Pharmacists keep asking our dealers for a way to sell non-prescription goods after closing time. I want a through-the-wall vending machine: the customer stands on the pavement, the stock stays inside. Dealers' fitters install and repair it with hand tools, so no single lift over 60 kg, and any failed motor must come out on site. We'd sell 120 a year at a middle price. We're a sheet-metal firm with a small assembly crew; there's no money for press dies, only for a few small plastic moulds.

It has to offer 60 products and hold at least 300 cartons of 40 mm thickness. Cartons are 44 to 62 wide, 70 to 87 long and 18 to 42 thick, up to 0.5 kg each and 1.2 kg of any one product. Dealers change the range often, so a new carton size mustn't need new parts. Customers choose from a colour screen, in gloves if need be, pay by euro coins and notes, bank card or prepaid key, and get a receipt and change. The goods should be within reach 20 seconds after payment.

Outside we get a strip of wall 400 wide and 1,600 tall, in the rain. Nothing a customer reaches for may be below 250 or above 1,800; pavement and shop floor are level. Walls are up to 300 thick. The cabinet lines up with the shop counters, which in the first shops run at 30 degrees to the wall. It may take 1 m by 650 mm of floor with its doors shut, and 2.2 m of height. One 230 V socket feeds everything. Expect a 250 N shove on the closed pickup, a 500 N blow on the screen, and 200 N of somebody leaning on an open door. No hand from the street may reach moving parts or stock, and opening the cabinet for loading must stop the goods drives.

The designer's answer:

**Sixty products and a door that must swing**

Cartons from 18 to 42 thick, with no new parts when the range changes, decide the dispensing first. Spirals need a pitch to suit each carton. Flat stacks don't care: I push the lowest pack out from under the rest, and one adjustable gate per channel sets the thickness. Channels at a pitch of 64 are 63 wide inside and take the widest carton.

Ten channels make a tier 680 wide over its side plates. Sixty in one bank would need six tiers at 250 pitch. With the lowest shelf at 960, above a hopper, the sixth would stand at 2,210, over the height limit. So I use two banks of three tiers, face to face across a shaft where the packs fall. There are 213 mm between the rails on their shut flaps; the largest carton measures 115 from corner to corner. Lower tiers hold four 40 mm packs a channel and top tiers nine: 2 × (20 × 4 + 10 × 9) = 340.

Stacks are filled from the side where packs leave, so a bank fixed in the cabinet would turn its back to the person loading it. I hang each bank on a door, one at the front and one at the rear. Each swings out and shows its face.

That front door keeps the cabinet off the street wall. Its free corner sweeps a radius of 786, down to 344 behind the panel's face. A 300 wall behind the panel's 20 mm returns ends at 320, so 24 remain. A belt tunnel and a wall sleeve with a 30 degree elbow bridge the distance. The doors' lower edge at 675 passes over the tunnel's lid at 632, hence the 640 plinth.

A plain slide could replace the belt, but from the hopper's middle to the pickup cup is 1,314 mm. At 28 degrees that drops 700, and lifts the hopper's outlet from 640 to about 1,010. The cabinet would grow from 1,940 to some 2,300, over the height limit. The belt stays, and only the last stretch slides.

**One turn, one pack**

Under each stack hangs a bought flat 24 V vending gearmotor. It turns a wheel whose dog runs in a groove under a pusher. The pusher must travel 69, from behind the stack to past the shelf's edge. A groove square to the travel gives only twice the dog's radius, 2 × 26.5 = 53, and a radius of 34.6 makes a circle wider than the channel. Slanting the groove 40 degrees gives 53 / cos 40 = 69.

Pulling a pack from under 1.2 kg takes about 12 N (11.8 N on two faces at a friction of 0.5). At mid-stroke the lever is 34.6 mm, so that is 0.42 N m, perhaps 0.7 with friction in the groove, against 1.2 rated. The pusher carries the rest of the stack until it is home, so the next pack never meets the dog.

Wheels, pushers and gates come to 7,200 of each a year. That is where the mould money goes: acetal for the two that slide, clear polypropylene for the gate with its spring finger.

**Hopper, belt and pickup**

The hopper slopes 32 degrees, which a carton slides down at any friction below 0.62. The pickup slide, at 28 degrees, needs less than 0.53, so damp cartons must be tried on it. Fourteen infrared beams 16 apart cross its outlet, so an 18 mm pack can't pass unseen.

The belt's top lies at 488. The longest carton may land on end, and the lowest point above the belt, at the sleeve's lead-in, leaves 93 for its 87. Carton and upper belt drag with about 0.3 × (0.5 + 0.42) × 9.81 = 2.7 N, or 0.06 N m at the drum. The worm gearmotor gives 0.65, in reserve for bearings and tracking. Four 6002 bearings carry the drums. At the idler a stainless apron stands 3 from the belt and shuts the nip toward the street.

The pickup flap stays locked until the pack is there. A crank on a small worm gearmotor swings a strut off the flap's rear flange. A 250 N shove at the foot of the opening acts 98 below the pin; the strut stands 46 behind it and takes 250 × 98 / 46 = 533 N, which is 14 MPa beside the spring's hole, where 3 × 13 of its section is left, against a yield of 235. Even with its foot free to sway it buckles only at about 990 N. A quadrant on the flap keeps the strut off its "locked" switch while the flap is open. Without that signal the controller starts neither belt nor ejector.

**The street side**

A touch screen would put its working surface where the blows land, so I use metal push buttons round a 10.4 inch screen. An 8 mm polycarbonate window lies over it. At 500 N it bows 0.15 × 500 × 188² / (2,350 × 8³) = 2.2 mm, and 5 mm of air lie behind it. A 6 mm window would bow 5.2 and touch.

The panel is 2.5 steel, powder coated, with a rubber gasket behind. Sleeve and cup are stainless, since they get wet. Coin, note, card and key units and the printer are bought. Staff reach cash and paper through a locked door at the back of the column.

**Sheet, frames and fixing**

At 120 a year nearly everything is laser-cut sheet bent on the brake: 1.5 for most panels, 2.5 for plinth foot and deck. Clinch nuts and pressed-in studs give the sheet most of its threads. The jambs are returned into channels, which keep the open frame square.

A door with its bank weighs about 45 kg and carries 36 of stock. That is 795 N at 0.385 m, plus 200 N at the free edge: 463 N m, or 421 N on hinges 1.1 m apart. Swung straight out, the full front door makes about 355 N m about the front jacks, and 525 with 200 N on its free edge. With the rear bank empty, the rest of the machine holds back only some 330, so the plinth must be anchored. The M10 anchors go through hollow levelling screws and don't disturb the level.

**Wiring**

One 24 V, 6.5 A supply sits under a cover on the cabinet floor. Ejectors and belt run in turn and draw 2.5 A at most; the column gets 2.5 more. Six row and ten column switches select sixty motors. Both door switches sit in series in the motor rail. A loom crosses each hinge, and the column's cable runs in the 18 mm beside the conveyor frame.

**Building and repairing**

The banks are built on the bench. On site the order is plinth, cabinet, tunnel, sleeve and column, then doors and banks. To change an ejector motor, the fitter removes the guide flap and a cover strip (in the lowest tier, the harness tray), unplugs the motor and squeezes its two tails. It drops off its wheel and comes out at the front; wheel and pusher stay.

**Check against the brief**

- 60 products, the carton range and 300 packs: met by size, with 340 packs and channels 63 × 88 for cartons of 62 × 87. Reliable ejection over the whole range is to be tested.
- New cartons without new parts: met, by resetting the gate, whose 24 of travel spans 18 to 42.
- Goods within 20 s: about 13 by calculation (turn 2.5, fall and slide 1.5, belt 1,278 / 210 = 6.1, lock 3). To be timed.
- Screen, gloves and receipt: met, with button heads 22 across, their centres at least 32 apart, and a 58 mm printer. Coins, notes and key: met by the units drawn. Bank card: not shown; the reader has no PIN pad and no link to a bank, so an approved unattended terminal must be chosen before release. Change: five coin tubes pay out into the hopper; the coins' ride on belt and slide is to be tested.
- Wall strip: met, 328 × 1,400 of 400 × 1,600. Reach: met, cup floor at 306 and highest button at 1,617, within 250 to 1,800.
- 300 wall and 30 degrees: met, 24 clear.
- Floor: width met, about 855 of 1,000. Depth missed: cabinet and doors take 561, but the horns of the door stop make it about 671. Each horn must end 12 nearer the cabinet, which gives 671 − 2 × 12 = 647 of the 650; the open door then bears on it closer to the hinge, and harder, so the 200 N test must cover the horns too. Height: met, 1,940 of 2,200.
- Lifts: met by estimate; the heaviest unit, sleeve and column, is about 48 kg of the 60 allowed. The whole is about 245.
- Hand-tool repair: met; the belt motor is reached through the plinth's rear hatch, and the lock motor through the column's service door; the coin payout unscrews from the cabinet's left side. One socket: met, 150 W.
- 500 N on the screen: window met by calculation, the bracket behind the screen to be tested. 250 N on the flap: strut met; its pivot, the flap and the lock case to be tested. 200 N on a door: to be tested for sag.
- Hands kept out: to be tested with a probe. Drives stopped by an open door: missed until the door leads get plugs of their own, as told below.
- Rain: to be tested. Middle price: not costed; the parts list must be priced before release.

Some weak spots stay open. A top-tier pack falls nearly 1 m in all, so fragile contents need trials. With a 300 wall the way to the front bank is only about 425 wide, and the service door opens just 90 degrees. The buyer must say whether staff can work there; if not, tunnel and belt must be longer. The driver board's two-pin sockets are alike, and a door lead in the wrong one drops that door from the interlock, so the fitter must open each door during the trial sales. That check can be forgotten, with hands near the pushers, so both door leads must get plugs and sockets with a pin count that no other lead has. The model that follows doesn't have these plugs yet, nor the shorter horns, the rounded edges and the bank card terminal, and it can't be released until all four are in. The outer sheets keep square cut edges. Wherever a hand can reach them, and first of all round the pickup, they must be deburred and rounded before coating, which costs some bench time.

design.py (build123d, millimetres) builds the pieces and their assembly, and ends with product, the parts list, where each made piece names the folder of its shop programs. Its other words: bodies: what moves as one, the first standing still; joins: how the copies of a body hold; joints: a tree, each at 0 in the pose drawn; stops: copies that meet at the end of a range; loops: pins that close a linkage; couples: gears, screws, belts and cables; followers: pushed along until they touch; springs: their two ends; cables: drawn only; order: each copy with the way it comes from, and how far; show: about six seconds of the product at work; stands: false if it is held, hung or bolted down; mounted: what a wall, door or bench holds; limbs: a latch, tab or flap that bends as part of its piece; carries: the load of its use; yearly: how many are made in a year; spec: the ratings, loads, sizes and flows of such a product; drives: what moves each axis; tools: tool points with their payload. Part 1 of 5:

FILE: design.py
"""Through-the-wall pharmacy vending machine: a cabinet whose two doors carry 60 stack channels, a hopper, a belt tunnel and a street column."""
import math

from build123d import *


THIN, SHEET, PLATE, THICK = 1, 1.5, 2, 2.5  # sheet thicknesses; the inside bend radius is one thickness
CLEAR = {3: 3.4, 4: 4.5, 5: 5.5, 6: 6.6}  # clearance holes of metric screws
EDGE = 0.4  # lead-in chamfer of turned pieces
RIVET_HOLE, PILOT, STANDOFF_HOLE, GROMMET_HOLE = 4.1, 2.3, 4.2, 20
CLINCH_HOLE = {3: 4.2, 4: 5.4, 5: 6.4, 6: 8.7}  # holes of self-clinching nuts
SNAP_GRIP = SHEET + 0.35  # snap catches take the sheet with its powder coat and its tolerance

# Cabinet and plinth; the origin is their front left corner on the floor
WIDTH, DEPTH, HEIGHT, PLINTH_H = 800, 500, 1300, 640
JAMB, HEAD, SILL, RETURN = 35, 45, 55, 15
JAMB_RETURN = 25  # it makes a channel of each jamb, which keeps the open frame square under both loaded doors
HEAD_HOLES = [(WIDTH / 2 + k * 350, -12) for k in (-1, 0, 1)]  # in the rear head rail
PLINTH_SEAM, PLINTH_GAP, DECK_LIP, FOOT_LIP = 125, 1.5, 25, 40
CABINET_BOLTS = [(x, y) for x in (60, 420, 740) for y in (45, DEPTH - 45)]
JACK_IN, FLOOR_JACK, JACK_FOOT_T = 50, (20, 35, 40, 12), 2  # hollow levelling screws: thread, length, foot and key; an M10 floor anchor goes through each
JACKS = [(JACK_IN, JACK_IN), (WIDTH - JACK_IN, JACK_IN), (WIDTH - JACK_IN, DEPTH - JACK_IN), (JACK_IN, DEPTH - JACK_IN)]
GUSSET_L, GUSSET_TIP, GUSSET_T = 130, 20, 8  # the gussets lead the jacks' thrust into the plinth's walls
OUTLET_X, OUTLET_W, OUTLET_L = 200, 224, 325  # the hopper's opening in floor and deck
HATCH_X, HATCH_Z, HATCH_W, HATCH_H, HATCH_LAP = 265, 367, 430, 494, 18
HATCH_SCREWS = [(HATCH_X + side * (HATCH_W / 2 + 9), HATCH_Z + z) for side in (-1, 1) for z in (-220, 0, 220)]
INLET_AT = (680, 540)  # IEC 60320 C14 inlet
MAINS_HOLE, LINK_HOLE = (700, 135), (440, 120)  # cable holes through floor and deck
BACK_EARTHS, FRONT_EARTH, FLOOR_EARTH, SIDE_EARTH_Y = [(620, 500), (620, 560)], (340, 530), (470, 150), 75  # earth studs
SIDE_EARTHS = [(y, 800) for y in (SIDE_EARTH_Y, DEPTH - SIDE_EARTH_Y)]
POST_Y, POST_W, POST_LEG, POST_SHORT_LEG, POST_L = 21, 34, 38, 30, 1190
POST_RIVETS, POST_HOLES = (-560, -190, 190, 560), [(26, z) for z in range(-495, 496, 110)]

# Doors
DOOR_X0, DOOR_X1, DOOR_H, DOOR_T, DOOR_Z, DOOR_RETURN, DOOR_GAP = 22, 796, 1230, 25, 1290, 10, 3
GASKET_W, GASKET_T = 7, 4.5  # foam tape, squeezed by a third when the door is locked
HINGE_D, HINGE_L, HINGE_PIN, HINGE_LIFT, HINGE_RING, HINGE_PITCH = 20, 120, 12, 43, 2, 550
HINGE_REACH, HINGE_FOOT, HINGE_PLAY = 12, 6, 0.3  # each half stands on a welding foot, clear of what the other is welded to
HINGE_X, HINGE_Y = DOOR_X0 - HINGE_REACH, -HINGE_REACH
DOOR_FACE, DOOR_MIDDLE = -DOOR_GAP - DOOR_T, (DOOR_X0 + DOOR_X1) / 2
FRONT_OPEN, REAR_OPEN, DOOR_SWING = 73, 55, 110
RIB_W, RIB_H, RIB_CORNER = 35, 20, 3  # the door's frame: two ribs between two square rails
RIB_L, RIB_X = DOOR_H - 2 * (SHEET + RIB_H), (DOOR_X0 + SHEET + RIB_W / 2, 735)
DOOR_RAIL_L = DOOR_X1 - DOOR_X0 - 2 * (DOOR_RETURN + 1)
STOP_T, STOP_W, STOP_Z, STOP_REACH = 8, 40, 688, 85
LOCK_X, LOCK_NOTCH, LATCH_SLOT = 769.5, (784, 58), (6, 48)  # a 30 socket goes between rib and return; the jamb's notch, and the slot in the door's edge
LOCK_L, LOCK_CRANK, LOCK_CAM, LOCK_GRIP, CAM_T, CAM_RAMP = 16, 11, 25, 29.7, 2, (10, 2)  # the cranked cam's ramp draws the door into its gasket
SENSOR_X, SENSOR_Z, SENSOR_PITCH, SENSOR_SETTING = 780, 1790, 28, 4  # magnetic door switches; each is set in slots, 8 from its magnet, and closes at 15
SENSOR_SIZE, SENSOR_PAD, MAGNET_SIZE, MAGNET_PAD = (28, 44, 30), (20, 44, 10), (38, 44, 18), (48, 44, 5)  # plastic pads keep both clear of the steel
JAMB_LIP, JAMB_WINDOW = 8, (70, 130)  # beside the switch, the jamb's return is cut down to a lip that ends below it
LOOM_X, LOOM_BANK_X, LOOM_DOOR_Z, SADDLE_H = 75, 270, 840, 10  # the saddles that grip each door's loom on both sides of the hinge
CONNECTOR_Z, CONNECTOR_SIZE = 870, (24, 20, 18)  # the plug at which a loom divides
SENSOR_HOLES = [(0, -SENSOR_PITCH / 2), (0, SENSOR_PITCH / 2)]

# Channel banks: x runs along the tiers from their middle, y out from the back of the bank
BANK_X, BANK_W, BANK_D, BANK_LOW, BANK_TOP, BANK_FLANGE = 395, 680, 142, 875, 1880, 20
BANK_IN, BANK_BOLT_X = BANK_W / 2 - SHEET, BANK_W / 2 + 11
BANK_BOLTS, BANK_HOLE = [DOOR_Z + z for z in (-380, 0, 380, 540)], 7.5
TIER, CHANNELS, PITCH = 250, 10, 64
SHELVES = [960 + k * TIER for k in range(3)]
CHANNEL_X = [(k - (CHANNELS - 1) / 2) * PITCH for k in range(CHANNELS)]
DIVIDER_X = [(k - CHANNELS / 2) * PITCH for k in range(CHANNELS + 1)]
NOTCH_Y, NOTCH_LOW = 88, 30  # the side plates are cut back at each shelf
SHELF_REAR, SHELF_D, SHELF_LIP, SHELF_RIVETS, SHELF_RIVET_Z = 3.5, 104, 24, (22, 64), -14
FLOOR_Z, STEP_Y, STEP_SLOPE, FEED_NOTCH = 6, 77, 30, (322, 12)  # packs lie on the wheel and on a step of the shelf, 22 behind its edge with their middle
BACK_Y, BACK_LOW, ROOF_Y, LOW_TIER, TOP_TIER, BACK_RIVET_Y = 39, 21, 70, 190, 410, 26  # the back's lower flange keeps the pushers on their dogs
MOTOR_NOTCH = (32, 12)  # in the top of a low back: the can of the motor above passes here
COVER_STRIP, COVER_EAR_Y, COVER_SCREW = 35, 50, (59, 18)  # the strip in front of a tier's motors
LIP_Y, LIP_W, EXIT_H = 127, 26, 52  # the dividers' lips hold back all packs but the lowest
LOAD_GAP = {LOW_TIER: 45, TOP_TIER: 58}  # packs go in over the lips; in the top tier, under the flap's rod
FOOT_TABS, STEP_TAB, FOOT_TAB, ROOF_TAB_Y, ROOF_TAB, GUIDE_H = (20, 60), 94.5, 6, 54, 12, BACK_LOW - 1
WHEEL_Y, WHEEL_D, WHEEL_WALL, WHEEL_FILLET, HUB_D = 45, 61, 2.4, 0.6, 14.8  # ejector wheel; its rim runs on the shelf
DOG_R, DOG_D, DOG_H, YOKE = 26.5, 5, 4, 40  # its dog runs in a slanted groove of the pusher, which makes the stroke longer than the channel is wide
PUSHER_W, PUSHER_L, PUSHER_H, PUSHER_WALL, PUSHER_PLAY = 62.4, 54, 14, 1.8, 0.3  # its face runs from 1.6 behind the back to 2.6 past the shelf; it is 4 lower than the thinnest pack, and catches one that hangs nose-down
GATE_X, GATE_H, GATE_T, GATE_GAP, GATE_STUD, GATE_SLOT = (2, 47), 41, 2, 3, (13, 60), (9, 33)  # the exit gate is set 3 above the lowest pack
FINGER_X, FINGER_W, FINGER_T, FINGER_ROOT, FINGER_L, FINGER_SWING = 34, 10, 0.8, 31, 48, 46  # its spring finger keeps that pack in when the door shuts
SHANK_AF, SHANK_L, SHANK_DRAFT, PRONG_END, BARB_Z, BARB_W, BARB_Y = 10, 8, 0.6, -16.5, -13.7, 3, 5.5  # the wheel's hexagon, and its two barbed prongs
KEY_FLAT = 4.4  # one corner of the hexagon is flat, so that the wheel fits only with the motor's home switch at the rear dead centre
HOOK_X, HOOK_TAIL, PEG_Y, OUTPUT_D, MOTOR_PLUG = 18, -26, -34, 15.4, (0, -8, -30)  # the vending gearmotor's snap hooks with their release tails, peg, hollow output and plug
# A channel takes cartons 44 to 62 wide, 70 to 87 long and 18 to 42 thick, and 1.2 kg of them
PACK_SIZES = {"White": (60, 85, 40), "Yellow": (60, 85, 40), "Pink": (50, 70, 42), "Blue": (56, 80, 40), "Orange": (45, 85, 20)}
FLAP_T, FLAP_SLOPE, FLAP_ROD, FLAP_HALF = 2, 35, 6, BANK_IN - 0.5
FLAP_PIVOT, FLAP_OFFSET = (87, -48), 12  # from the shelf above; from the rod to the flap's outer face
TOP_PIVOT, TOP_STEP, EAR_END = (BANK_D - FLAP_OFFSET, 1862), 104, 9
RAIL_Z, RAIL_H, RAIL_D, RAIL_RIVETS = 95, 36, 8, (-4 * PITCH, 0, 4 * PITCH)
KNOB_D, KNOB_L, KNOB_GAP = 16, 10, 0.5
ROD_THREAD, ROD_END, ROD_RELIEF = 4, 9.5, (3, 1.5)  # the knobs screw up against the shoulders of their rod
ROW_SWITCHES = [(40, z - 22) for z in SHELVES] + [(40, SHELVES[0] - 50)]  # one in the feed of each tier; the last tells the processor to take the bank out of sale
TRAY_Y, TRAY_Z, TRAY_H, TRAY_SCREW = 66, 878, 34, (52, 11)
MAGNET_Y = 33

# Hopper and change tubes
HOPPER_Y, HOPPER_TOP, HOPPER_END, HOPPER_RIM_X, HOPPER_SLOPE = 88, 922, 621, 737, 32
HOPPER_WALL = ((60, 895), (100, HOPPER_END))
HOPPER_SCREWS, HOPPER_SCREW_Y = (102, 290), 66
BEAM_X, BEAM_Z, BEAM_PITCH, BEAMS, BEAM_BOARD, BEAM_HOLES, BEAM_STANDOFF, BEAM_SOCKET = 208, 667, 16, 14, (254, 30), [(-64, 7), (64, 7)], 12, 120  # drop sensor; the beams lie closer than the thinnest pack, and the last is 9 off the slope
BEAM_SPOTS = [((k - (BEAMS - 1) / 2) * BEAM_PITCH, 0) for k in range(BEAMS)]
TUBES, TUBE_D, TUBE_WALL, TUBE_PITCH, TUBE_X, TUBE_Y, TUBE_L = 5, 30, 2, 43, 24, 295, 650  # for coins up to 25 across
TUBE_RACK_W, TUBE_BRACKETS, TUBE_RIVETS = 220, (1335, 1645), (-64, 64)
PAYOUT_Z, PAYOUT_H, PAYOUT_SOCKET, PAYOUT_SCREWS, SPOUT_Z, SPOUT_L = 975, 47, 10, (-85, 0, 85), 945, 78

# Power bay on the cabinet floor; x and y from its middle
BAY_X, BAY_W, BAY_L, BAY_H, COVER_H = 650, 260, 270, 22, 58
BAY_SCREWS = [(x, y) for x in (-100, 100) for y in (-148, 148)]
BAY_COVER_SCREWS, COVER_EARTH = (-60, 60), (-110, 58)
PARTITION_X, PARTITION_HOLE = 8, (-50, 40)  # the wall between the 230 V terminals and the driver board
SUPPLY_AT, SUPPLY_HOLES = (65, 20), [(x, y) for x in (-58.5, 58.5) for y in (-38.5, 38.5)]
SUPPLY_TERMINALS = [(71, -40.5 + 9.5 * k) for k in range(7)]  # L, N, earth, 0 V twice, 24 V twice
DRIVER_AT, DRIVER_BOARD, DRIVER_HOLES = (-55, 0), (110, 150), [(x, y) for x in (-50, 50) for y in (-70, 70)]
DRIVER_SOCKETS = {"front bank": (-46, -40), "rear bank": (-46, 40), "belt motor": (-46, -10), "jog switch": (-46, 10), "supply": (46, -48), "front door": (-32, -56), "rear door": (-32, 56),
                  "emitter": (-32, -32), "receiver": (-32, 35), "photocell": (-32, -16), "link": (-32, 0), "payout": (-32, 16)}
BOARD_T, BOARD_STANDOFF, SOCKET_H = 1.6, 8, 7

# Tunnel and conveyor; x from the tunnel's middle
TUNNEL_X, TUNNEL_HALF, TUNNEL_L, TUNNEL_LOW, TUNNEL_TOP = 175, 116, 744, 405, 590
DECK_HALF, DECK_LIP_L, LID_L, LID_TOP = 137, 590, 626, 632
TROUGH_BOLTS = [(x, z) for x in (-126, 126) for z in (440, 540)]
RISER_Y, RISER_L, RISER_RIVETS, RISER_RIVET_X, LID_SCREWS, LID_SCREW_X = -308, 608, (-265, 0, 265), 125, (-200, 200), 102
JOG_SWITCH = (-705, 424)
DRUM_D, DRUM_HALF, DRUM_CROWN, DRUM_Z, DRIVE_Y, IDLER_Y = 40, 92, 0.3, 466.5, 440, -866  # the belt lies so low that the longest pack passes on end
BELT_W, BELT_T, FRAME_IN, FRAME_TOP, GUARD_Z = 180, 1.5, 94, 560, 612
SKIRT_LOW = DRUM_Z + DRUM_D / 2 + BELT_T + 1  # skirts and tail guard clear the belt by less than a coin
SKIRT_Y, SKIRT_L, TAIL_Y, TAIL_SCREWS = -100, 1020, 414, [(426, 555), (426, 595)]
FRAME_OUT = FRAME_IN + PLATE
FRAME_SCREWS, FRAME_SCREW_X, BED_SCREWS = (-40, -300, -560), 83, [(y, DRUM_Z + 7.5) for y in (370, -20, -410, -800)]
JOURNAL, BEARING_D, BEARING_W, HOUSING_D, HOUSING_W, HOUSING_PCD = 15, 32, 9, 58, 12, 45  # 6002 bearings
BEARING_SEAT, DRIVE_JOURNAL = BEARING_D - 0.01, JOURNAL + 0.01  # M7 and k5, for the rings that turn
DRIVE_END, IDLE_END, SET_SCREW_X, AXLE_HALF, AXLE_D, IDLER_BORE, TENSION_X, LUG_Y = 130, 106, 124, 110, 18, 25, 104.5, IDLER_Y - 24
MOUNT_H, MOUNT_STUDS = 38, [(y, z) for y in (-30, 10) for z in (-47, 47)]
BELT_MOTOR_HOLES = [(x, y) for x in (-35, 13) for y in (-15, 15)]
PHOTOCELL = (-640, DRUM_Z + DRUM_D / 2 + BELT_T + 9)  # half the thinnest pack above the belt
APRON_GAP, APRON_LEAN, APRON_REACH, APRON_TAB = 3, 30, (38, 51), (26, 33)  # the nip guard under the idler; its left and right end and its tabs, from the idler's axis

# Wall sleeve: it leaves the tunnel along -y and turns at the elbow toward the street panel
ELBOW_Y, ELBOW_TURN, ELBOW_S, SLEEVE_LAP = -880, 30, 296, 26
SLEEVE_START, SLEEVE_PLAY, RIVET_NUT_HOLE = SLEEVE_LAP - TUNNEL_L - ELBOW_Y, 1, 6  # its walls clear the tunnel by 1, roof and floor by 1.5; the trough's free ends close on the heads of four rivet nuts
SLEEVE_HALF, SLEEVE_LOW, SLEEVE_TOP = TUNNEL_HALF - SHEET - SLEEVE_PLAY, TUNNEL_LOW + 2 * SHEET, TUNNEL_TOP - 3 * SHEET
SLEEVE_SCREWS, SLEEVE_SLOT = [(14 - TUNNEL_L, z) for z in (443, 540)], 10  # the sleeve is screwed on through slots, on site
TOE_L, TOE_SLOPE, TOE_W, WALL_TOE = 12, 20, 120, (498, 530)  # a toe on each side of its rim leads it in
TAKE_UP, TAKE_UP_LAP, TAKE_UP_SCREWS = [(-98, 38), (-98, -26), (-88, -44), (62, -44), (98, -23), (98, 38)], 14, [(-10, 46), (-10, -52)]  # the hatch over the belt's tension screws
COLLARS, COLLAR_T, COLLAR_PITCH, COLLAR_W = 4, 15, 21, 10  # foam collars, which pad the sleeve where it leaves the tunnel, indoors
COLLAR_Y = [-TUNNEL_L - 2 - k * COLLAR_PITCH for k in range(COLLARS)]
COLLAR_END, COLLAR_RELIEF = COLLAR_Y[-1] - COLLAR_T - 1 - ELBOW_Y, (35, 10)  # the slide's corner dips into the last collar
SLIDE_SLOPE, SLIDE_END, SLIDE_AHEAD = 28, 18, 17  # the slide starts under the apron, ahead of the idler's axis

# Street column: x from the panel's middle, y into the wall, z from its lower edge.
# The wall is parallel to the panel and starts at its returns, which are pointed with sealant on site. It may be up to 300 thick: the front door sweeps to y = 344.
COLUMN_Z, PANEL_W, PANEL_H, PANEL_D = 290, 328, 1400, 20
FASCIA_W, FASCIA_LOW, FASCIA_TOP = 294, 739, 1296
HEADER_Z, HEADER_W, HEADER_H = 1327, 176, 32
SCREEN_Z, SCREEN_W, SCREEN_H, WINDOW_W, WINDOW_H, WINDOW_T, SCREEN_T = 1141, 230, 190, 250, 204, 8, 32
SCREEN_GAP = 5  # air between window and screen: a blow of 500 N bows the window 2.2
BUTTON_HOLE, BUTTON_PITCH, BUTTON_ROW = 19.5, 46, 116
FASCIA_BUTTONS = [(k * BUTTON_PITCH, SCREEN_Z + side * BUTTON_ROW) for side in (1, -1) for k in range(-2, 3)] + [(40, 816), (40, 784)]
HEADER_BUTTONS, RETURN_BUTTON = [(-72, HEADER_Z), (72, HEADER_Z)], (110, 714)
KEY_AT, KEY_D, KEY_HOLE = (-102, 828), 38, 22.5
COIN_AT, COIN_BEZEL, COIN_SLOT, COIN_SCREWS = (101, 830), (34, 56, 5), (3, 28), (-21, 21)  # slot for euro coins
NOTE_Z, NOTE_X0, NOTE_X1, NOTE_H, NOTE_T = 582, -67, 113, 64, 12
NOTE_MOUTH, NOTE_SLOT, NOTE_SLOT_Z, CARD_X, CARD_SLOT = (104, 46, 9), (86, 6), -12, 88, (3, 55)  # euro notes; ISO 7810 ID-1 cards
NOTE_SCREWS, CARD_SCREWS = [(x, z) for x in (-60, 60) for z in (-23, 23)], [(106, z) for z in (-23, 23)]
CARD_MOUTH, CARD_DEPTH, MOUTH_SCREWS = (26, 58, 9), 60, [(x, -18.5) for x in (-47, 47)]  # 20 of a card stay free, in a recess for the fingers
RECEIPT_AT, RECEIPT_BEZEL, RECEIPT_MOUTH, RECEIPT_SLOT = (-71, 413), (76, 34, 10), (66, 16, 6), (62, 3)  # 58 mm paper
RECEIPT_SCREWS, RECEIPT_SLOT_Z, BEZEL_CORNER, BEZEL_CHAMFER, MOUTH_CORNER = [(-28, 12), (28, 12)], -4, 4, 1, 5
BLANK_AT, BLANK_SIZE = (104, 515), (32, 40)
PICKUP_Z, PICKUP_W, PICKUP_H = 149, 270, 90
SILL_Z, SILL_SIZE, SILL_SCREWS, SILL_PILOT = 92, (286, 15, 10), (-120, 0, 120), 7.5
CUP_HALF, CUP_LOW, CUP_D = 141, 15, 112
CUP_TOP = SLEEVE_TOP - COLUMN_Z
ROOF_TOP = CUP_TOP + SHEET
CUP_STUDS = [(x, z) for x in (-151, 151) for z in (47, 267)]
PICKUP_PIVOT, PICKUP_HALF, PICKUP_LOW, PICKUP_TOP, PICKUP_SHELF, BUFFER_AT = (12, 202), 137.6, 101, 196, 66, (126, 168)
WEIGHT_Y, WEIGHT_SECTION, QUADRANT_T, DRAIN_AT, DRAIN_NOTCH = 55, (20, 12), 5, (0, 14), 40
SHELL_HALF, SHELL_D, SHELL_LOW, SHELL_TOP = 128, 200, 300, 1370
SHELL_FLANGE, SHELL_STUDS, CAP_STUDS = 23, [(x, z) for x in (-141, 141) for z in range(330, 1351, 170)], [(x, 1383) for x in (-100, 0, 100)]
SHELL_GASKET, FLANGE_Y = 2, THICK + 1.6  # the rubber under the flanges of shell and cap is squeezed by a fifth
KERB_HALF, KERB_BACK, KERB_H = SHELL_HALF - SHEET - 2, SHELL_D - SHEET - 2, 15
SEAL_Y, SEAL_W, SEAL_T, WALL_GAP = 22, 15, 12, 8  # foam tape round shell and cup, and the gap to the masonry that it fills
WALL_ANCHORS, WALL_JACK, ANCHOR_PLATE = [(95, z) for z in (480, 950, 1300)], (16, 20, 30, 10), (60, 80, 6)  # hollow levelling screws bridge that gap; an M8 anchor clamps each to the masonry
SERVICE_Z, SERVICE_W, SERVICE_H, SERVICE_LAP, SERVICE_X = 820, 200, 1004, 8, (-106, 112)  # the locked door to cash and paper
SERVICE_SWING = 175  # as far as a thin wall; the reveal of a thick one stops it at 90
CLAW_R, CLAW_W, CLAW_T, CLAW_REACH, CLAW_GAP = 26.5, 10, 3, 65, 3  # two claws swing in behind the opening's edge, 3 from its top and bottom: the shut door can't be lifted off its pins
SERVICE_HINGE, SERVICE_HINGE_Z = (SERVICE_X[0] - HINGE_REACH, SHELL_D + HINGE_REACH), (SERVICE_Z - 400, SERVICE_Z + 400)
SERVICE_FACE, SERVICE_LOCK_X = SHELL_D - DOOR_FACE, SERVICE_W / 2 - LOCK_NOTCH[0] + LOCK_X
SCREEN_STUDS, VESA = [(x, z) for x in (-35, 35) for z in (-152, 152)], [(x, z) for x in (-37.5, 37.5) for z in (-37.5, 37.5)]  # VESA 75
ACCEPTOR_STUDS, ACCEPTOR_H, CHUTE_Y, CHUTE = (-78, 102), 130, (72, 132), (15, 35)
RETURN_MOTOR = (60, 40, 26)  # where it sits on the acceptor, its length and height; it opens the gate on a jammed coin
CHUTE_STUDS, CHUTE_BRACKET_H = [(56, 731), (76, 731)], 22
CASH_X, CASH_Z, CASH_SIZE, CASH_STUDS = 50, 622, (130, 96, 72), (-50, 0)
CASH_STUD_Z = CASH_SIZE[2] + 14
COMPUTER_AT, COMPUTER_HOLES = (125, 1140), [(y, z) for y in (-40, 40) for z in (-83, 83)]
PANEL_BOARD_AT, PANEL_BOARD, PANEL_HOLES = (125, 1060), (90, 130), [(x, y) for x in (-40, 40) for y in (-60, 60)]
PANEL_SOCKETS = {"link": (-36, -44), "printer": (-36, -28), "note validator": (-36, -12), "card reader": (-36, 4), "coin acceptor": (-36, 20), "key reader": (-36, 36),
                 "lock motor": (-20, -56), "locked": (-4, -56), "released": (12, -56), "computer": (-18, 56), "screen": (2, 56), "coin return": (28, -56),
                 "upper buttons": (36, 36), "lower buttons": (36, 6), "side buttons": (36, -22)}
BUTTON_WAYS = {"upper buttons": 8, "lower buttons": 6, "side buttons": 5}  # pins of their JST XH sockets; those with 2 or 4 carry 24 V
ROOF_CABLE, SHELL_EARTH = (72, 178), (175, 480)

# Pickup lock, in the plane of its case: x into the wall, y up, z toward the right
CASE_X, CASE_L, CASE_SPAN, CASE_FLANGE, CASE_STUDS = 79, 112, (302, 440), 28, [(328, -17), (428, -17)]
STRUT_PIVOT, STRUT_W, STRUT_T, STRUT_Z, STRUT_TAIL, STRUT_SWING, STRUT_HOLE, STRUT_GAP = (58, 335), 16, 3, 3.6, 95, 10.5, 6.2, 1.5
CRANK_D, CRANK_THROW, CRANK_ARM, CRANK_Z, CRANK_T, CRANK_BORE = 28, 3.5, 40, 2.5, 9, 6
CRANK_AT = (STRUT_PIVOT[0] + STRUT_W / 2 + CRANK_D / 2 - CRANK_THROW, STRUT_PIVOT[1] + CRANK_ARM)
LOCK_MOTOR_HOLES = [(x, y) for x in (-25, 8) for y in (-9, 9)]
SWITCH_HOLES, SWITCH_T, SWITCH_GAP, LEVER_HINGE, LEVER_PRESSED, LEVER_SWING = [(-11.1, 5.15), (11.1, -5.15)], 10.3, 9.97, (-11.5, 8.2), 5, 6.8
SWITCH_SETTING = 3  # the switches are set in slots
SPRING_POST, SPRING_D, SPRING_WIRE, SPRING_L = (17, 311), 6, 0.8, 30

SUB = Mode.SUBTRACT
LOW = (Align.CENTER, Align.CENTER, Align.MIN)


def sin(angle):
    return math.sin(math.radians(angle))


def cos(angle):
    return math.cos(math.radians(angle))


def tan(angle):
    return math.tan(math.radians(angle))


# ---------------------------------------------------------------- sketches

def at_x(x):
    """Sketch plane (y, z); it extrudes toward +x."""
    return Plane.YZ.offset(x)


def at_y(y):
    """Sketch plane (x, z); it extrudes toward -y."""
    return Plane.XZ.offset(-y)


def at_z(z):
    """Sketch plane (x, y); it extrudes toward +z."""
    return Plane.XY.offset(z)


def outline(plane, points, radii=None):
    """A polygon; radii rounds its corners, all alike or each by its own."""
    corners = list(zip(points, radii if isinstance(radii, list) else [radii] * len(points)))
    if sum(a[0] * b[1] - b[0] * a[1] for a, b in zip(points, points[1:] + points[:1])) < 0:
        corners.reverse()
    with BuildSketch(plane) as sketch:
        Polygon(*[point for point, _ in corners], align=None)
        for point, radius in corners:
            if radius:
                fillet(sketch.vertices().sort_by_distance((*point, 0))[0], radius)
    return sketch.sketch


def folded(plane, points, t):
    """Section of a bent sheet: one face runs through the points, and the metal lies on its left."""
    ways = [(Vector(b) - Vector(a)).normalized() for a, b in zip(points, points[1:])]
    lefts = [Vector(-way.Y, way.X) for way in ways]
    shifts = [lefts[0], *[(a + b) / (1 + a.dot(b)) for a, b in zip(lefts, lefts[1:])], lefts[-1]]
    other = [(x + t * shift.X, y + t * shift.Y) for (x, y), shift in zip(points, shifts)]
    near = [0, *[2 * t if a.cross(b).Z > 0 else t for a, b in zip(ways, ways[1:])], 0]
    far = [radius and 3 * t - radius for radius in near]
    return outline(plane, points + other[::-1], near + far[::-1])


def rounds(plane, spots, d):
    with BuildSketch(plane) as sketch:
        with Locations(*spots):
            Circle(d / 2)
    return sketch.sketch


def panes(plane, spots, w, h, r=0):
    with BuildSketch(plane) as sketch:
        with Locations(*spots):
            RectangleRounded(w, h, r) if r else Rectangle(w, h)
    return sketch.sketch


def slots(plane, spots, travel, d, rotation=0):
    with BuildSketch(plane) as sketch:
        with Locations(*spots):
            SlotCenterToCenter(travel, d, rotation=rotation)
    return sketch.sketch


def hexagon(plane, across_flats, rotation=0):
    with BuildSketch(plane) as sketch:
        RegularPolygon(across_flats / 2, 6, major_radius=False, rotation=rotation)
    return sketch.sketch


def span(plane, x0, x1, y0, y1, r=0):
    return panes(plane, [((x0 + x1) / 2, (y0 + y1) / 2)], abs(x1 - x0), abs(y1 - y0), r)


def pierce(sketch, reach=6):
    """Cuts a sketch through the sheet that it lies on."""
    extrude(sketch, amount=reach, both=True, mode=SUB)


def turn(profile, radii=None):
    """Revolves (radius, z) points about the z axis."""
    revolve(outline(Plane.XZ, profile, radii), Axis.Z)


def shifted(spots, by):
    return [(x + by[0], y + by[1]) for x, y in spots]


# ---------------------------------------------------------------- plinth and cabinet

def make_plinth_front():
    with BuildPart() as front:
        extrude(folded(at_z(0), [(0, PLINTH_SEAM), (0, 0), (WIDTH, 0), (WIDTH, PLINTH_SEAM)], SHEET), PLINTH_H - PLINTH_GAP)
        pierce(span(at_y(0), TUNNEL_X - TUNNEL_HALF + SHEET, TUNNEL_X + TUNNEL_HALF - SHEET, TUNNEL_LOW + SHEET, GUARD_Z, 2))
        pierce(rounds(at_y(0), shifted(TROUGH_BOLTS, (TUNNEL_X, 0)), CLINCH_HOLE[5]))
        pierce(rounds(at_y(0), [FRONT_EARTH], 4))
    return front.part


def make_plinth_back():
    seam = PLINTH_SEAM + PLINTH_GAP
    with BuildPart() as back:
        extrude(folded(at_z(0), [(WIDTH, seam), (WIDTH, DEPTH), (0, DEPTH), (0, seam)], SHEET), PLINTH_H - PLINTH_GAP)
        pierce(panes(at_y(DEPTH), [(HATCH_X, HATCH_Z)], HATCH_W, HATCH_H, 6))
        pierce(rounds(at_y(DEPTH), HATCH_SCREWS, CLINCH_HOLE[4]))
        pierce(rounds(at_y(DEPTH), BACK_EARTHS, 4))
        pierce(panes(at_y(DEPTH), [INLET_AT], 27.5, 47.5, 2))  # IEC 60320 C14
    return back.part


def plinth_tray(t, lip):
    """A tray that fits inside the plinth's walls, its face on z = 0 and its lips upward."""
    x0, x1, y0, y1, bend = SHEET, WIDTH - SHEET, SHEET, DEPTH - SHEET, 2 * t
    with BuildPart() as tray:
        extrude(folded(at_x(x0 + bend), [(y0, lip), (y0, 0), (y1, 0), (y1, lip)], t), x1 - x0 - 2 * bend)
        extrude(folded(at_y(y1 - bend - 2), [(x0, lip), (x0, 0), (x1, 0), (x1, lip)], t), y1 - y0 - 2 * bend - 4)
    return tray.part


def make_plinth_foot():
    with BuildPart() as foot:
        add(plinth_tray(THICK, FOOT_LIP))
        pierce(rounds(at_z(0), JACKS, FLOOR_JACK[2] + 4))  # the jacks' feet draw back into these
    return foot.part


def make_jack_gusset():
    """It fills a corner of the plinth's foot, and is welded to both lips; the origin is the jack's axis."""
    near = SHEET + 2 * THICK - JACK_IN
    far, tip = near + GUSSET_L, near + GUSSET_TIP
    with BuildPart() as gusset:
        extrude(outline(at_z(0), [(near, near), (far, near), (far, tip), (tip, far), (near, far)], 3), GUSSET_T)
        pierce(rounds(at_z(0), [(0, 0)], FLOOR_JACK[0]), GUSSET_T)
    return gusset.part


DECK_NUTS = {6: CABINET_BOLTS, 5: [(x, y) for x in HOPPER_SCREWS for y in (HOPPER_SCREW_Y, DEPTH - HOPPER_SCREW_Y)] + shifted(BAY_SCREWS, (BAY_X, DEPTH / 2))}


def make_plinth_deck():
    with BuildPart() as deck:
        add(mirror(plinth_tray(THICK, DECK_LIP), Plane.XY, mode=Mode.PRIVATE))
        pierce(panes(at_z(0), [(OUTLET_X, DEPTH / 2)], OUTLET_W, OUTLET_L, 2))
        pierce(rounds(at_z(0), [MAINS_HOLE, LINK_HOLE], GROMMET_HOLE + 12))
        for size, spots in DECK_NUTS.items():
            pierce(rounds(at_z(0), spots, CLINCH_HOLE[size]))
    return deck.part


def make_plinth_hatch():
    with BuildPart() as hatch:
        extrude(panes(at_y(0), [(0, 0)], HATCH_W + 2 * HATCH_LAP, HATCH_H + 2 * HATCH_LAP, 8), -SHEET)
        pierce(rounds(at_y(0), shifted(HATCH_SCREWS, (-HATCH_X, -HATCH_Z)), CLEAR[4]))
        pierce(panes(at_y(0), [(x, z) for x in (-90, 90) for z in range(-200, -120, 16)], 140, 5, 2))  # vents
    return hatch.part


def cabinet_side():
    """A wall on x = 0 with a jamb at front and rear; the jambs' returns stand between floor and roof."""
    back = JAMB - 2 * SHEET
    with BuildPart() as side:
        extrude(folded(at_z(0), [(back, DEPTH), (0, DEPTH), (0, 0), (back, 0)], SHEET), HEIGHT)
        extrude(folded(at_z(SHEET), [(back - 5, 0), (JAMB, 0), (JAMB, JAMB_RETURN)], SHEET), HEIGHT - 2 * SHEET)
        extrude(folded(at_z(SHEET), [(JAMB, DEPTH - JAMB_RETURN), (JAMB, DEPTH), (back - 5, DEPTH)], SHEET), HEIGHT - 2 * SHEET)
    return side.part


def make_left_side():
    with BuildPart() as side:
        add(cabinet_side())
        rivets = [(y, DOOR_Z + z) for y in (POST_Y, DEPTH - POST_Y) for z in POST_RIVETS]
        rivets += [(TUBE_Y + y, z + 18) for y in TUBE_RIVETS for z in TUBE_BRACKETS] + [(TUBE_Y + y, SPOUT_Z + 16) for y in TUBE_RIVETS]
        pierce(rounds(at_x(0), shifted(rivets, (0, -PLINTH_H)), RIVET_HOLE))
        pierce(rounds(at_x(0), [(TUBE_Y + y, PAYOUT_Z + PAYOUT_H / 2 - PLINTH_H) for y in PAYOUT_SCREWS], CLEAR[4]))
        pierce(rounds(at_x(0), shifted(SIDE_EARTHS, (0, -PLINTH_H)), 4))
    return side.part


def make_right_side():
    with BuildPart() as side:
        add(mirror(cabinet_side(), Plane.YZ, mode=Mode.PRIVATE))
        z, (short, long) = SENSOR_Z - PLINTH_H, JAMB_WINDOW
        window = [(JAMB_LIP, -short / 2), (JAMB_LIP, short / 2), (JAMB_RETURN + 1, long / 2), (JAMB_RETURN + 1, -long / 2)]
        for y, inward in ((0, 1), (DEPTH, -1)):
            pierce(panes(at_y(y), [(LOCK_NOTCH[0] - WIDTH - JAMB / 2, DOOR_Z - PLINTH_H)], JAMB, LOCK_NOTCH[1], 4), JAMB_RETURN)  # the lock's cam passes here
            pierce(outline(at_x(-JAMB), [(y + inward * deep, z + up) for deep, up in window], [20, 20, 0, 0]))
            pierce(slots(at_y(y), shifted(SENSOR_HOLES, (SENSOR_X - WIDTH, z)), SENSOR_SETTING, CLEAR[3]))
    return side.part


def make_switch_pad():
    with BuildPart() as pad:
        Box(*SENSOR_PAD, align=LOW)
        with Locations(*SENSOR_HOLES):
            Hole(CLEAR[3] / 2)
    return pad.part


def make_magnet_pad():
    """The magnet is flush with its end; the rest reaches back toward the door."""
    (w, h, t), end = MAGNET_PAD, MAGNET_SIZE[0] / 2
    with BuildPart() as pad:
        extrude(span(at_z(0), end - w, end, -h / 2, h / 2, 3), t)
        pierce(rounds(at_z(0), SENSOR_HOLES, CLEAR[3]))
    return pad.part


def cabinet_end(rail):
    """Roof or floor: a plate on z = 0 with a returned rail at front and rear."""
    with BuildPart() as end:
        extrude(folded(at_x(JAMB), [(RETURN, rail), (0, rail), (0, 0), (DEPTH, 0), (DEPTH, rail), (DEPTH - RETURN, rail)], SHEET), WIDTH - 2 * JAMB)
        extrude(span(at_z(0), SHEET, WIDTH - SHEET, 2 * SHEET, DEPTH - 2 * SHEET), SHEET)
    return end.part


def make_cabinet_roof():
    with BuildPart() as roof:
        add(mirror(cabinet_end(HEAD), Plane.XY, mode=Mode.PRIVATE))
        pierce(rounds(at_y(DEPTH), HEAD_HOLES, CLEAR[6]))
    return roof.part


def make_cabinet_floor():
    with BuildPart() as floor:
        add(cabinet_end(SILL))
        pierce(panes(at_z(0), [(OUTLET_X, DEPTH / 2)], OUTLET_W, OUTLET_L, 2))
        pierce(rounds(at_z(0), [MAINS_HOLE, LINK_HOLE], GROMMET_HOLE))
        pierce(rounds(at_z(0), [FLOOR_EARTH], 4))
        for size, spots in DECK_NUTS.items():
            pierce(rounds(at_z(0), spots, CLEAR[size]))
    return floor.part


def make_hinge_post():
    with BuildPart() as post:
        extrude(folded(at_z(-POST_L / 2), [(POST_LEG, POST_W / 2), (0, POST_W / 2), (0, -POST_W / 2), (POST_SHORT_LEG, -POST_W / 2)], PLATE), POST_L)
        pierce(rounds(at_y(POST_W / 2), POST_HOLES, 5))  # for cable ties
        pierce(rounds(at_x(0), [(0, z) for z in POST_RIVETS], RIVET_HOLE), PLATE)
    return post.part


# ---------------------------------------------------------------- doors, drawn shut, z from their middle

def lock_hole(plane, at):
    """For a 19 mm cam lock with two flats."""
    with BuildSketch(plane) as sketch:
        with Locations(at):
            Circle(9.7)
            Rectangle(20, 16.4, mode=Mode.INTERSECT)
    return sketch.sketch


def make_door_skin():
    top, edge, bend = DOOR_H / 2, -DOOR_GAP, 2 * SHEET
    x0, x1, clear = DOOR_X0, DOOR_X1, DOOR_RETURN + 1
    with BuildPart() as skin:
        extrude(folded(at_z(bend - top), [(x0 + DOOR_RETURN, edge), (x0, edge), (x0, DOOR_FACE), (x1, DOOR_FACE), (x1, edge), (x1 - DOOR_RETURN, edge)], SHEET), DOOR_H - 2 * bend)
        extrude(folded(at_x(x0 + clear), [(edge, top), (DOOR_FACE, top), (DOOR_FACE, -top), (edge, -top)], SHEET), x1 - x0 - 2 * clear)
        pierce(lock_hole(at_y(DOOR_FACE), (LOCK_X, 0)))
        pierce(panes(at_x(x1), [(DOOR_FACE + DOOR_T / 2, 0)], *LATCH_SLOT, 2))
    return skin.part


def box_section(w, h, wall, length):
    """A length of hollow section along z, with one side on y = 0."""
    with BuildPart() as tube:
        extrude(panes(at_z(-length / 2), [(0, h / 2)], w, h, RIB_CORNER), length)
        extrude(panes(at_z(-length / 2), [(0, h / 2)], w - 2 * wall, h - 2 * wall, RIB_CORNER - wall), length, mode=SUB)
    return tube.part


def make_door_rib():
    return box_section(RIB_W, RIB_H, PLATE, RIB_L)


def make_door_rail():
    return box_section(RIB_H, RIB_H, THICK, DOOR_RAIL_L)


def make_door_stop():
    """One bar along the left side, welded to both lowest hinges; each door meets one of its horns, where its bottom rail backs the skin."""
    reach = HINGE_Y - DOOR_FACE

    def on_open_door(along, off):
        return (HINGE_X + along * cos(DOOR_SWING) - (reach + off) * sin(DOOR_SWING), HINGE_Y - along * sin(DOOR_SWING) - (reach + off) * cos(DOOR_SWING))

    horn = [(0, HINGE_Y), (-16, HINGE_Y), on_open_door(40, 0), on_open_door(STOP_REACH, 0), on_open_door(STOP_REACH, 25), (-STOP_W - 12, HINGE_Y), (-STOP_W, STOP_W)]
    radii = [0, 5, 3, 3, 12, 30, 30]
    with BuildPart() as stop:
        extrude(outline(at_z(0), horn + [(x, DEPTH - y) for x, y in horn[::-1]], radii + radii[::-1]), STOP_T)
    return stop.part


# ---------------------------------------------------------------- channel bank

STEP_END, STROKE = STEP_Y + FLOOR_Z / tan(STEP_SLOPE), 2 * DOG_R / cos(YOKE)
PUSHER_AT = (WHEEL_Y - STROKE / 2, FLOOR_Z + 0.1)  # at home
COVER_SCREWS = [(COVER_SCREW[0], z + LOW_TIER + COVER_SCREW[1]) for z in SHELVES[:-1]]


def back_rivets(height):
    return (40, height - 22)


def bank_side():
    """A side plate on x = 0 to -SHEET, with its flange toward +x."""
    edge = [(2 * SHEET, BANK_LOW), (ROOF_Y + 2, BANK_LOW), (ROOF_Y + 2, HOPPER_TOP + 4)]
    for z in SHELVES:
        if z > SHELVES[0]:
            edge += [(BANK_D, z - 85), (NOTCH_Y + 10, z - 54), (NOTCH_Y + 10, z - 36)]
        edge += [(NOTCH_Y, z - NOTCH_LOW), (NOTCH_Y, z + 25), (104, z + 55), (BANK_D, z + 72)]
    edge += [(BANK_D, BANK_TOP), (2 * SHEET, BANK_TOP)]
    rivets = [(y, z + SHELF_RIVET_Z) for z in SHELVES for y in SHELF_RIVETS]
    rivets += [(BACK_RIVET_Y, z + up) for z, height in zip(SHELVES, (LOW_TIER, LOW_TIER, TOP_TIER)) for up in back_rivets(height)]
    with BuildPart() as side:
        extrude(outline(at_x(-SHEET), edge), SHEET)
        extrude(folded(at_z(BANK_LOW), [(-SHEET, 12), (-SHEET, 0), (BANK_FLANGE, 0)], SHEET), BANK_TOP - BANK_LOW)
        pierce(rounds(at_y(0), [(BANK_BOLT_X - BANK_W / 2, z) for z in BANK_BOLTS], BANK_HOLE))
        pierce(rounds(at_x(0), rivets, RIVET_HOLE))
        pierce(rounds(at_x(0), COVER_SCREWS + shifted([TRAY_SCREW], (0, TRAY_Z)), CLEAR[4]))
        pierce(rounds(at_x(0), [TOP_PIVOT] + [(FLAP_PIVOT[0], z + FLAP_PIVOT[1]) for z in SHELVES[1:]], FLAP_ROD + 0.2))
        pierce(rounds(at_x(0), [(MAGNET_Y, SENSOR_Z + k * SENSOR_PITCH / 2) for k in (-1, 1)], CLINCH_HOLE[3]))
        pierce(panes(at_x(0), [(66, 1712), (112, 1785)], 34, 2))  # slits for cable ties and labels
        pierce(outline(at_x(0), [(70, 1657), (73, 1657), (73, 1676), (78, 1676), (78, 1679), (70, 1679)]))  # a hooked slit
    return side.part


def make_switch_side():
    with BuildPart() as side:
        add(bank_side())
        pierce(panes(at_x(0), ROW_SWITCHES, 13.1, 19.4))
    return side.part


def make_plain_side():
    with BuildPart() as side:
        add(mirror(bank_side(), Plane.YZ, mode=Mode.PRIVATE))
    return side.part


def make_shelf():
    """The wheels lie in its trough; the pushers slide on them, on its rear edge and on its step."""
    half = BANK_IN - 2 * SHEET
    section = [(SHELF_D, FLOOR_Z - SHELF_LIP), (SHELF_D, FLOOR_Z), (STEP_END, FLOOR_Z), (STEP_Y, 0), (SHELF_REAR, 0), (SHELF_REAR, FLOOR_Z - 0.2)]
    with BuildPart() as shelf:
        extrude(folded(at_x(-half), section, SHEET), 2 * half)
        for y in SHELF_RIVETS:
            extrude(folded(at_y(y + 9), [(BANK_IN, -22), (BANK_IN, 0), (half - 5, 0)], SHEET), 18)
            extrude(folded(at_y(y + 9), [(5 - half, 0), (-BANK_IN, 0), (-BANK_IN, -22)], SHEET), 18)
        for x in (-BANK_IN, BANK_IN):
            pierce(rounds(at_x(x), [(y, SHELF_RIVET_Z) for y in SHELF_RIVETS], RIVET_HOLE))
        pierce(span(at_z(0), FEED_NOTCH[0], BANK_IN, 0, FEED_NOTCH[1]), 8)  # the upper tiers' feeds pass here
        pierce(rounds(at_z(0), [(x, WHEEL_Y) for x in CHANNEL_X], 17))
        pierce(rounds(at_z(0), [(x, WHEEL_Y + PEG_Y) for x in CHANNEL_X], 5.3))
        pierce(panes(at_z(0), [(x + side * (HOOK_X + 1.2), WHEEL_Y) for x in CHANNEL_X for side in (-1, 1)], 2.8, 6.5))
        pierce(panes(at_z(0), [(x, y) for x in DIVIDER_X for y in (*FOOT_TABS, STEP_TAB)], SHEET, FOOT_TAB + 0.4), 8)
    return shelf.part


def tier_back(height):
    """The wall behind the stacks, with the roof strip that keeps the dividers; z = 0 is the shelf."""
    half = BANK_IN - 2 * THIN
    with BuildPart() as back:
        extrude(folded(at_x(-half), [(BACK_Y - 13, BACK_LOW), (BACK_Y, BACK_LOW), (BACK_Y, height), (ROOF_Y, height)], THIN), 2 * half)
        for z in back_rivets(height):
            extrude(folded(at_z(z - 10), [(BANK_IN, BACK_RIVET_Y - 8), (BANK_IN, BACK_Y), (-BANK_IN, BACK_Y), (-BANK_IN, BACK_RIVET_Y - 8)], THIN), 20)
        for x in (-BANK_IN, BANK_IN):
            pierce(rounds(at_x(x), [(BACK_RIVET_Y, z) for z in back_rivets(height)], RIVET_HOLE))
        pierce(panes(at_z(height), [(x, ROOF_TAB_Y) for x in DIVIDER_X], THIN + 0.3, ROOF_TAB + 0.3), 3)
    return back.part


def make_low_back():
    with BuildPart() as back:
        add(tier_back(LOW_TIER))
        pierce(panes(at_y(BACK_Y), [(x, LOW_TIER) for x in CHANNEL_X], MOTOR_NOTCH[0], 2 * MOTOR_NOTCH[1], 4), ROOF_Y - BACK_Y)
    return back.part


def make_top_back():
    return tier_back(TOP_TIER)


def make_motor_cover():
    """With it and the flap off, a motor of the tier above is unclipped by its tails, drops 21 off its wheel, and comes out at the front; the wheel and the pusher stay."""
    half, low = BANK_IN - 2 * THIN, THIN + 0.5
    with BuildPart() as cover:
        extrude(folded(at_z(low), [(BANK_IN, COVER_EAR_Y), (BANK_IN, ROOF_Y), (-BANK_IN, ROOF_Y), (-BANK_IN, COVER_EAR_Y)], THIN), COVER_STRIP - 2 * THIN - 1 - low)
        extrude(folded(at_x(1 - half), [(ROOF_Y, COVER_STRIP - 8), (ROOF_Y, COVER_STRIP), (ROOF_Y - 9, COVER_STRIP)], THIN), 2 * half - 2)
        pierce(rounds(at_y(ROOF_Y), [(x, 20) for x in CHANNEL_X], 5), 3)  # vents
        for x in (-BANK_IN, BANK_IN):
            pierce(rounds(at_x(x), [COVER_SCREW], CLINCH_HOLE[4]))
    return cover.part

def divider(height, lip):
    """A channel wall with three foot tabs and a roof tab; its low tail guides the pushers. All but the last of a tier have a lip."""
    rear, front, tail, step = BACK_Y + 0.2, LIP_Y - THIN, SHELF_REAR + 2, FLOOR_Z + 0.2
    shoulder = [(front, height - 16), (LIP_Y - 22, height - 0.1)] if height == LOW_TIER else [(front, height - 30), (TOP_STEP, height - 22), (TOP_STEP, height - 0.1)]

    def tab(y, z):
        return [(y - FOOT_TAB / 2, z), (y - FOOT_TAB / 2, z - 3), (y + FOOT_TAB / 2, z - 3), (y + FOOT_TAB / 2, z)]

    edge = [(rear, GUIDE_H), (tail, GUIDE_H), (tail, 0), *tab(FOOT_TABS[0], 0), *tab(FOOT_TABS[1], 0), (STEP_Y - 1, 0), (STEP_END - 1, step), *tab(STEP_TAB, step)]
    edge += [(front, step), *shoulder, (ROOF_TAB_Y + ROOF_TAB / 2, height - 0.1), (ROOF_TAB_Y + ROOF_TAB / 2, height + 4)]
    edge += [(ROOF_TAB_Y - ROOF_TAB / 2, height + 4), (ROOF_TAB_Y - ROOF_TAB / 2, height - 0.1), (rear + 2, height - 0.1), (rear, height - 2.1)]
    with BuildPart() as wall:
        extrude(outline(at_x(-THIN / 2), edge), THIN)
        if lip:
            extrude(folded(at_z(EXIT_H), [(LIP_W, LIP_Y + THIN), (-THIN / 2, LIP_Y + THIN), (-THIN / 2, LIP_Y - 10)], THIN), height - LOAD_GAP[height] - EXIT_H)
            pierce(rounds(at_y(LIP_Y), [GATE_STUD], 3), 2)
    return wall.part


def make_low_divider():
    return divider(LOW_TIER, True)


def make_top_divider():
    return divider(TOP_TIER, True)


def make_low_end_divider():
    return divider(LOW_TIER, False)


def make_top_end_divider():
    return divider(TOP_TIER, False)


def make_exit_gate():
    """It lies on the front of a lip, with a rib along the lip's edge; z = 0 is the edge that holds back the second pack."""
    (x0, x1), slit, rib = GATE_X, 1, LIP_W + 0.2
    finger = [(0, FINGER_ROOT + 3), (0, FINGER_ROOT - FINGER_L), (FINGER_T, FINGER_ROOT - FINGER_L), (FINGER_T, FINGER_ROOT), (GATE_T, FINGER_ROOT + 3)]
    with BuildPart() as gate:
        extrude(span(at_y(0), x0, x1, 0, GATE_H, 2), -GATE_T)
        pierce(span(at_y(0), FINGER_X - FINGER_W / 2 - slit, FINGER_X + FINGER_W / 2 + slit, -1, FINGER_ROOT + 3))
        extrude(outline(at_x(FINGER_X - FINGER_W / 2), finger, [0, 0, 0, 4, 0]), FINGER_W)
        extrude(span(at_y(0), rib, rib + 1.5, 0, GATE_H), THIN)
        pierce(slots(at_y(0), [(GATE_STUD[0], sum(GATE_SLOT) / 2)], GATE_SLOT[1] - GATE_SLOT[0], CLEAR[3], 90))
    return gate.part


def make_harness_tray():
    """It unscrews, so that a motor of the lowest tier comes out."""
    half = BANK_IN - 2 * SHEET
    with BuildPart() as tray:
        extrude(folded(at_x(-half), [(TRAY_Y - 22, 0), (TRAY_Y, 0), (TRAY_Y, TRAY_H)], SHEET), 2 * half)
        extrude(folded(at_y(TRAY_Y - 6), [(-BANK_IN, 19), (-BANK_IN, 0), (BANK_IN, 0), (BANK_IN, 19)], SHEET), 16)
        for x in (-BANK_IN, BANK_IN):
            pierce(rounds(at_x(x), [TRAY_SCREW], CLINCH_HOLE[4]))
        pierce(panes(at_y(TRAY_Y), [(x, 19) for x in CHANNEL_X], 12, 18, 2), 3)  # for the harness's ties
    return tray.part


def ejector_dog():
    r = DOG_D / 2
    with BuildPart() as dog:
        turn([(0, -1), (r + 0.8, -1), (r + 0.8, 0), (r, 0), (r - 0.05, DOG_H), (0, DOG_H)], [0, 0, 0, 0.5, 0.5, 0])
    return dog.part


def ejector_room():
    """The hollow under the wheel."""
    r, hub, roof = WHEEL_D / 2 - 2, HUB_D / 2, FLOOR_Z - WHEEL_WALL
    with BuildPart() as room:
        turn([(hub - 0.1, 0), (r, 0), (r - 0.1, roof), (hub, roof)], [0, 0, WHEEL_FILLET, WHEEL_FILLET])
    return room.part


def ejector_bore():
    """The stepped hole that cores out hub and shank."""
    cup = HUB_D / 2 - WHEEL_WALL
    with BuildPart() as bore:
        turn([(0, -SHANK_L), (2.6, -SHANK_L), (2.8, WHEEL_WALL), (cup, WHEEL_WALL), (cup + 0.1, FLOOR_Z), (0, FLOOR_Z)], [0, 0, 1, WHEEL_FILLET, 0, 0])
    return bore.part


def ejector_prong():
    """It goes on from a flat of the shank; its barb has a lead-in, and a ramp by which the wheel pulls off."""
    root, tip = (SHANK_AF / 2 - length * tan(SHANK_DRAFT) for length in (SHANK_L, -PRONG_END))
    crest = BARB_Z + tip - BARB_Y
    with BuildPart() as prong:
        extrude(span(at_z(-SHANK_L), -2.3, 2.3, root - 1.7, root), -PRONG_END - SHANK_L, dir=(0, 0, -1), taper=SHANK_DRAFT)
        extrude(outline(at_x(-BARB_W / 2), [(tip, BARB_Z), (BARB_Y, crest), (BARB_Y, crest - 0.5), (tip, PRONG_END)]), BARB_W)
    return prong.part


def keyed_hexagon(z, play=0):
    with BuildSketch(at_z(z)) as sketch:
        RegularPolygon((SHANK_AF + play) / 2, 6, major_radius=False)
        with Locations((KEY_FLAT + play / 2, 0)):
            Rectangle(SHANK_AF, SHANK_AF, align=(Align.MIN, Align.CENTER), mode=SUB)
    return sketch.sketch


def make_ejector_wheel():
    r = WHEEL_D / 2
    with BuildPart() as wheel:
        turn([(0, 0), (r, 0), (r - 0.1, FLOOR_Z), (0, FLOOR_Z)])
        with Locations((0, -DOG_R, FLOOR_Z)):
            add(ejector_dog())
        add(ejector_room(), mode=SUB)
        extrude(keyed_hexagon(0), SHANK_L, dir=(0, 0, -1), taper=SHANK_DRAFT)
        fillet(wheel.edges(Select.LAST).group_by(Axis.Z)[-1].filter_by(GeomType.LINE), WHEEL_FILLET)
        add(ejector_bore(), mode=SUB)
        with PolarLocations(0, 2):
            add(ejector_prong())
    return wheel.part


def make_pusher():
    """A ribbed slide, open below, with its face toward +y; the origin is the middle of the dog's groove."""
    groove, room = DOG_D + PUSHER_PLAY, PUSHER_H - PUSHER_WALL
    with BuildSketch() as pockets:
        Rectangle(PUSHER_W - 2 * PUSHER_WALL, PUSHER_L - 2 * PUSHER_WALL)
        Rectangle(2 * PUSHER_W, groove + 2 * PUSHER_WALL, rotation=-YOKE, mode=SUB)
        fillet(pockets.vertices(), 1.2)
    with BuildPart() as pusher:
        extrude(panes(at_z(0), [(0, 0)], PUSHER_W, PUSHER_L, 2), PUSHER_H, taper=0.5)
        fillet(pusher.edges().group_by(Axis.Z)[-1], 0.8)
        extrude(pockets.sketch, room, taper=0.5, mode=SUB)
        extrude(slots(at_z(0), [(0, 0)], STROKE + PUSHER_PLAY, groove, -YOKE), room, taper=0.5, mode=SUB)
        fillet(pusher.edges().filter_by_position(Axis.Z, room - 0.01, room + 0.01), 0.5)
        chamfer(pusher.faces().sort_by(Axis.Z)[0].inner_wires().sort_by_distance((0, 0, 0))[0].edges(), 0.4)  # the groove's lead-in
    return pusher.part


def flap_ears(along):
    """Two ears behind a flap that runs down the plane y = FLAP_OFFSET, round a rod on the x axis."""
    with BuildPart() as ears:
        extrude(folded(at_z(-along), [(FLAP_HALF, -8), (FLAP_HALF, FLAP_OFFSET), (-FLAP_HALF, FLAP_OFFSET), (-FLAP_HALF, -8)], FLAP_T), along + EAR_END)
        for x in (-FLAP_HALF, FLAP_HALF):
            pierce(rounds(at_x(x), [(0, 0)], FLAP_ROD + 0.3))
    return ears.part


LOW_RAIL = RAIL_Z - TIER - FLAP_PIVOT[1]  # the rails' heights, from the rods
TOP_RAILS = [SHELVES[2] + RAIL_Z + k * TIER - TOP_PIVOT[1] for k in (0, 1)]


def make_low_flap():
    half, front = FLAP_HALF - 2 * FLAP_T, BANK_D - FLAP_PIVOT[0]
    start = (FLAP_OFFSET * sin(FLAP_SLOPE) - EAR_END * cos(FLAP_SLOPE), FLAP_OFFSET * cos(FLAP_SLOPE) + EAR_END * sin(FLAP_SLOPE))
    knee = (front, start[1] - (front - start[0]) * tan(FLAP_SLOPE))
    with BuildPart() as flap:
        extrude(folded(at_x(-half), [(front, LOW_RAIL - RAIL_H / 2), knee, start], FLAP_T), 2 * half)
        add(flap_ears(20), rotation=(90 - FLAP_SLOPE, 0, 0))
        pierce(rounds(at_y(front), [(x, LOW_RAIL) for x in RAIL_RIVETS], CLEAR[4]))
    return flap.part


def make_top_flap():
    """Its ears run the whole way down, and stiffen it."""
    with BuildPart() as flap:
        add(flap_ears(RAIL_H / 2 - TOP_RAILS[0]))
        pierce(rounds(at_y(FLAP_OFFSET), [(x, z) for x in RAIL_RIVETS for z in TOP_RAILS], CLEAR[4]))
    return flap.part


RAIL_SECTION = [(0, -RAIL_H / 2), (RAIL_D, -RAIL_H / 2), (RAIL_D, 5 - RAIL_H / 2), (RAIL_D - SHEET, 5 - RAIL_H / 2), (RAIL_D - SHEET, SHEET - RAIL_H / 2), (SHEET, SHEET - RAIL_H / 2)]
RAIL_SECTION += [(y, -z) for y, z in RAIL_SECTION[::-1]]


def make_flap_rail():
    """A lipped channel that takes the channel labels."""
    with BuildPart() as rail:
        extrude(outline(at_x(-BANK_W / 2), RAIL_SECTION), BANK_W)
        pierce(rounds(at_y(0), [(x, 0) for x in RAIL_RIVETS], RIVET_HOLE), 3)
    return rail.part


def rod(across):
    """A pivot rod along z with two threaded ends for knobs, outside walls that are so far across."""
    shoulder, r, (neck, relief) = across / 2 + KNOB_GAP, ROD_THREAD / 2, ROD_RELIEF
    tip = shoulder + ROD_END
    end = [(FLAP_ROD / 2, shoulder), (neck / 2, shoulder), (neck / 2, shoulder + relief), (r, shoulder + relief), (r, tip - EDGE), (r - EDGE, tip), (0, tip)]
    with BuildPart() as bar:
        turn([(radius, -z) for radius, z in end[::-1]] + end)
    return bar.part


def make_flap_rod():
    return rod(BANK_W)


def make_rod_knob():
    with BuildPart() as knob:
        turn([(ROD_THREAD / 2, 0), (KNOB_D / 2, 0), (KNOB_D / 2, KNOB_L - 1), (KNOB_D / 2 - 1, KNOB_L), (ROD_THREAD / 2, KNOB_L)])
    return knob.part


# ---------------------------------------------------------------- hopper, change tubes and power bay

def hopper_x(z):
    return HOPPER_RIM_X - (HOPPER_TOP - z) / tan(HOPPER_SLOPE)


HOPPER_FLOOR = PLINTH_H + SHEET
HOPPER_W = DEPTH - 2 * HOPPER_Y
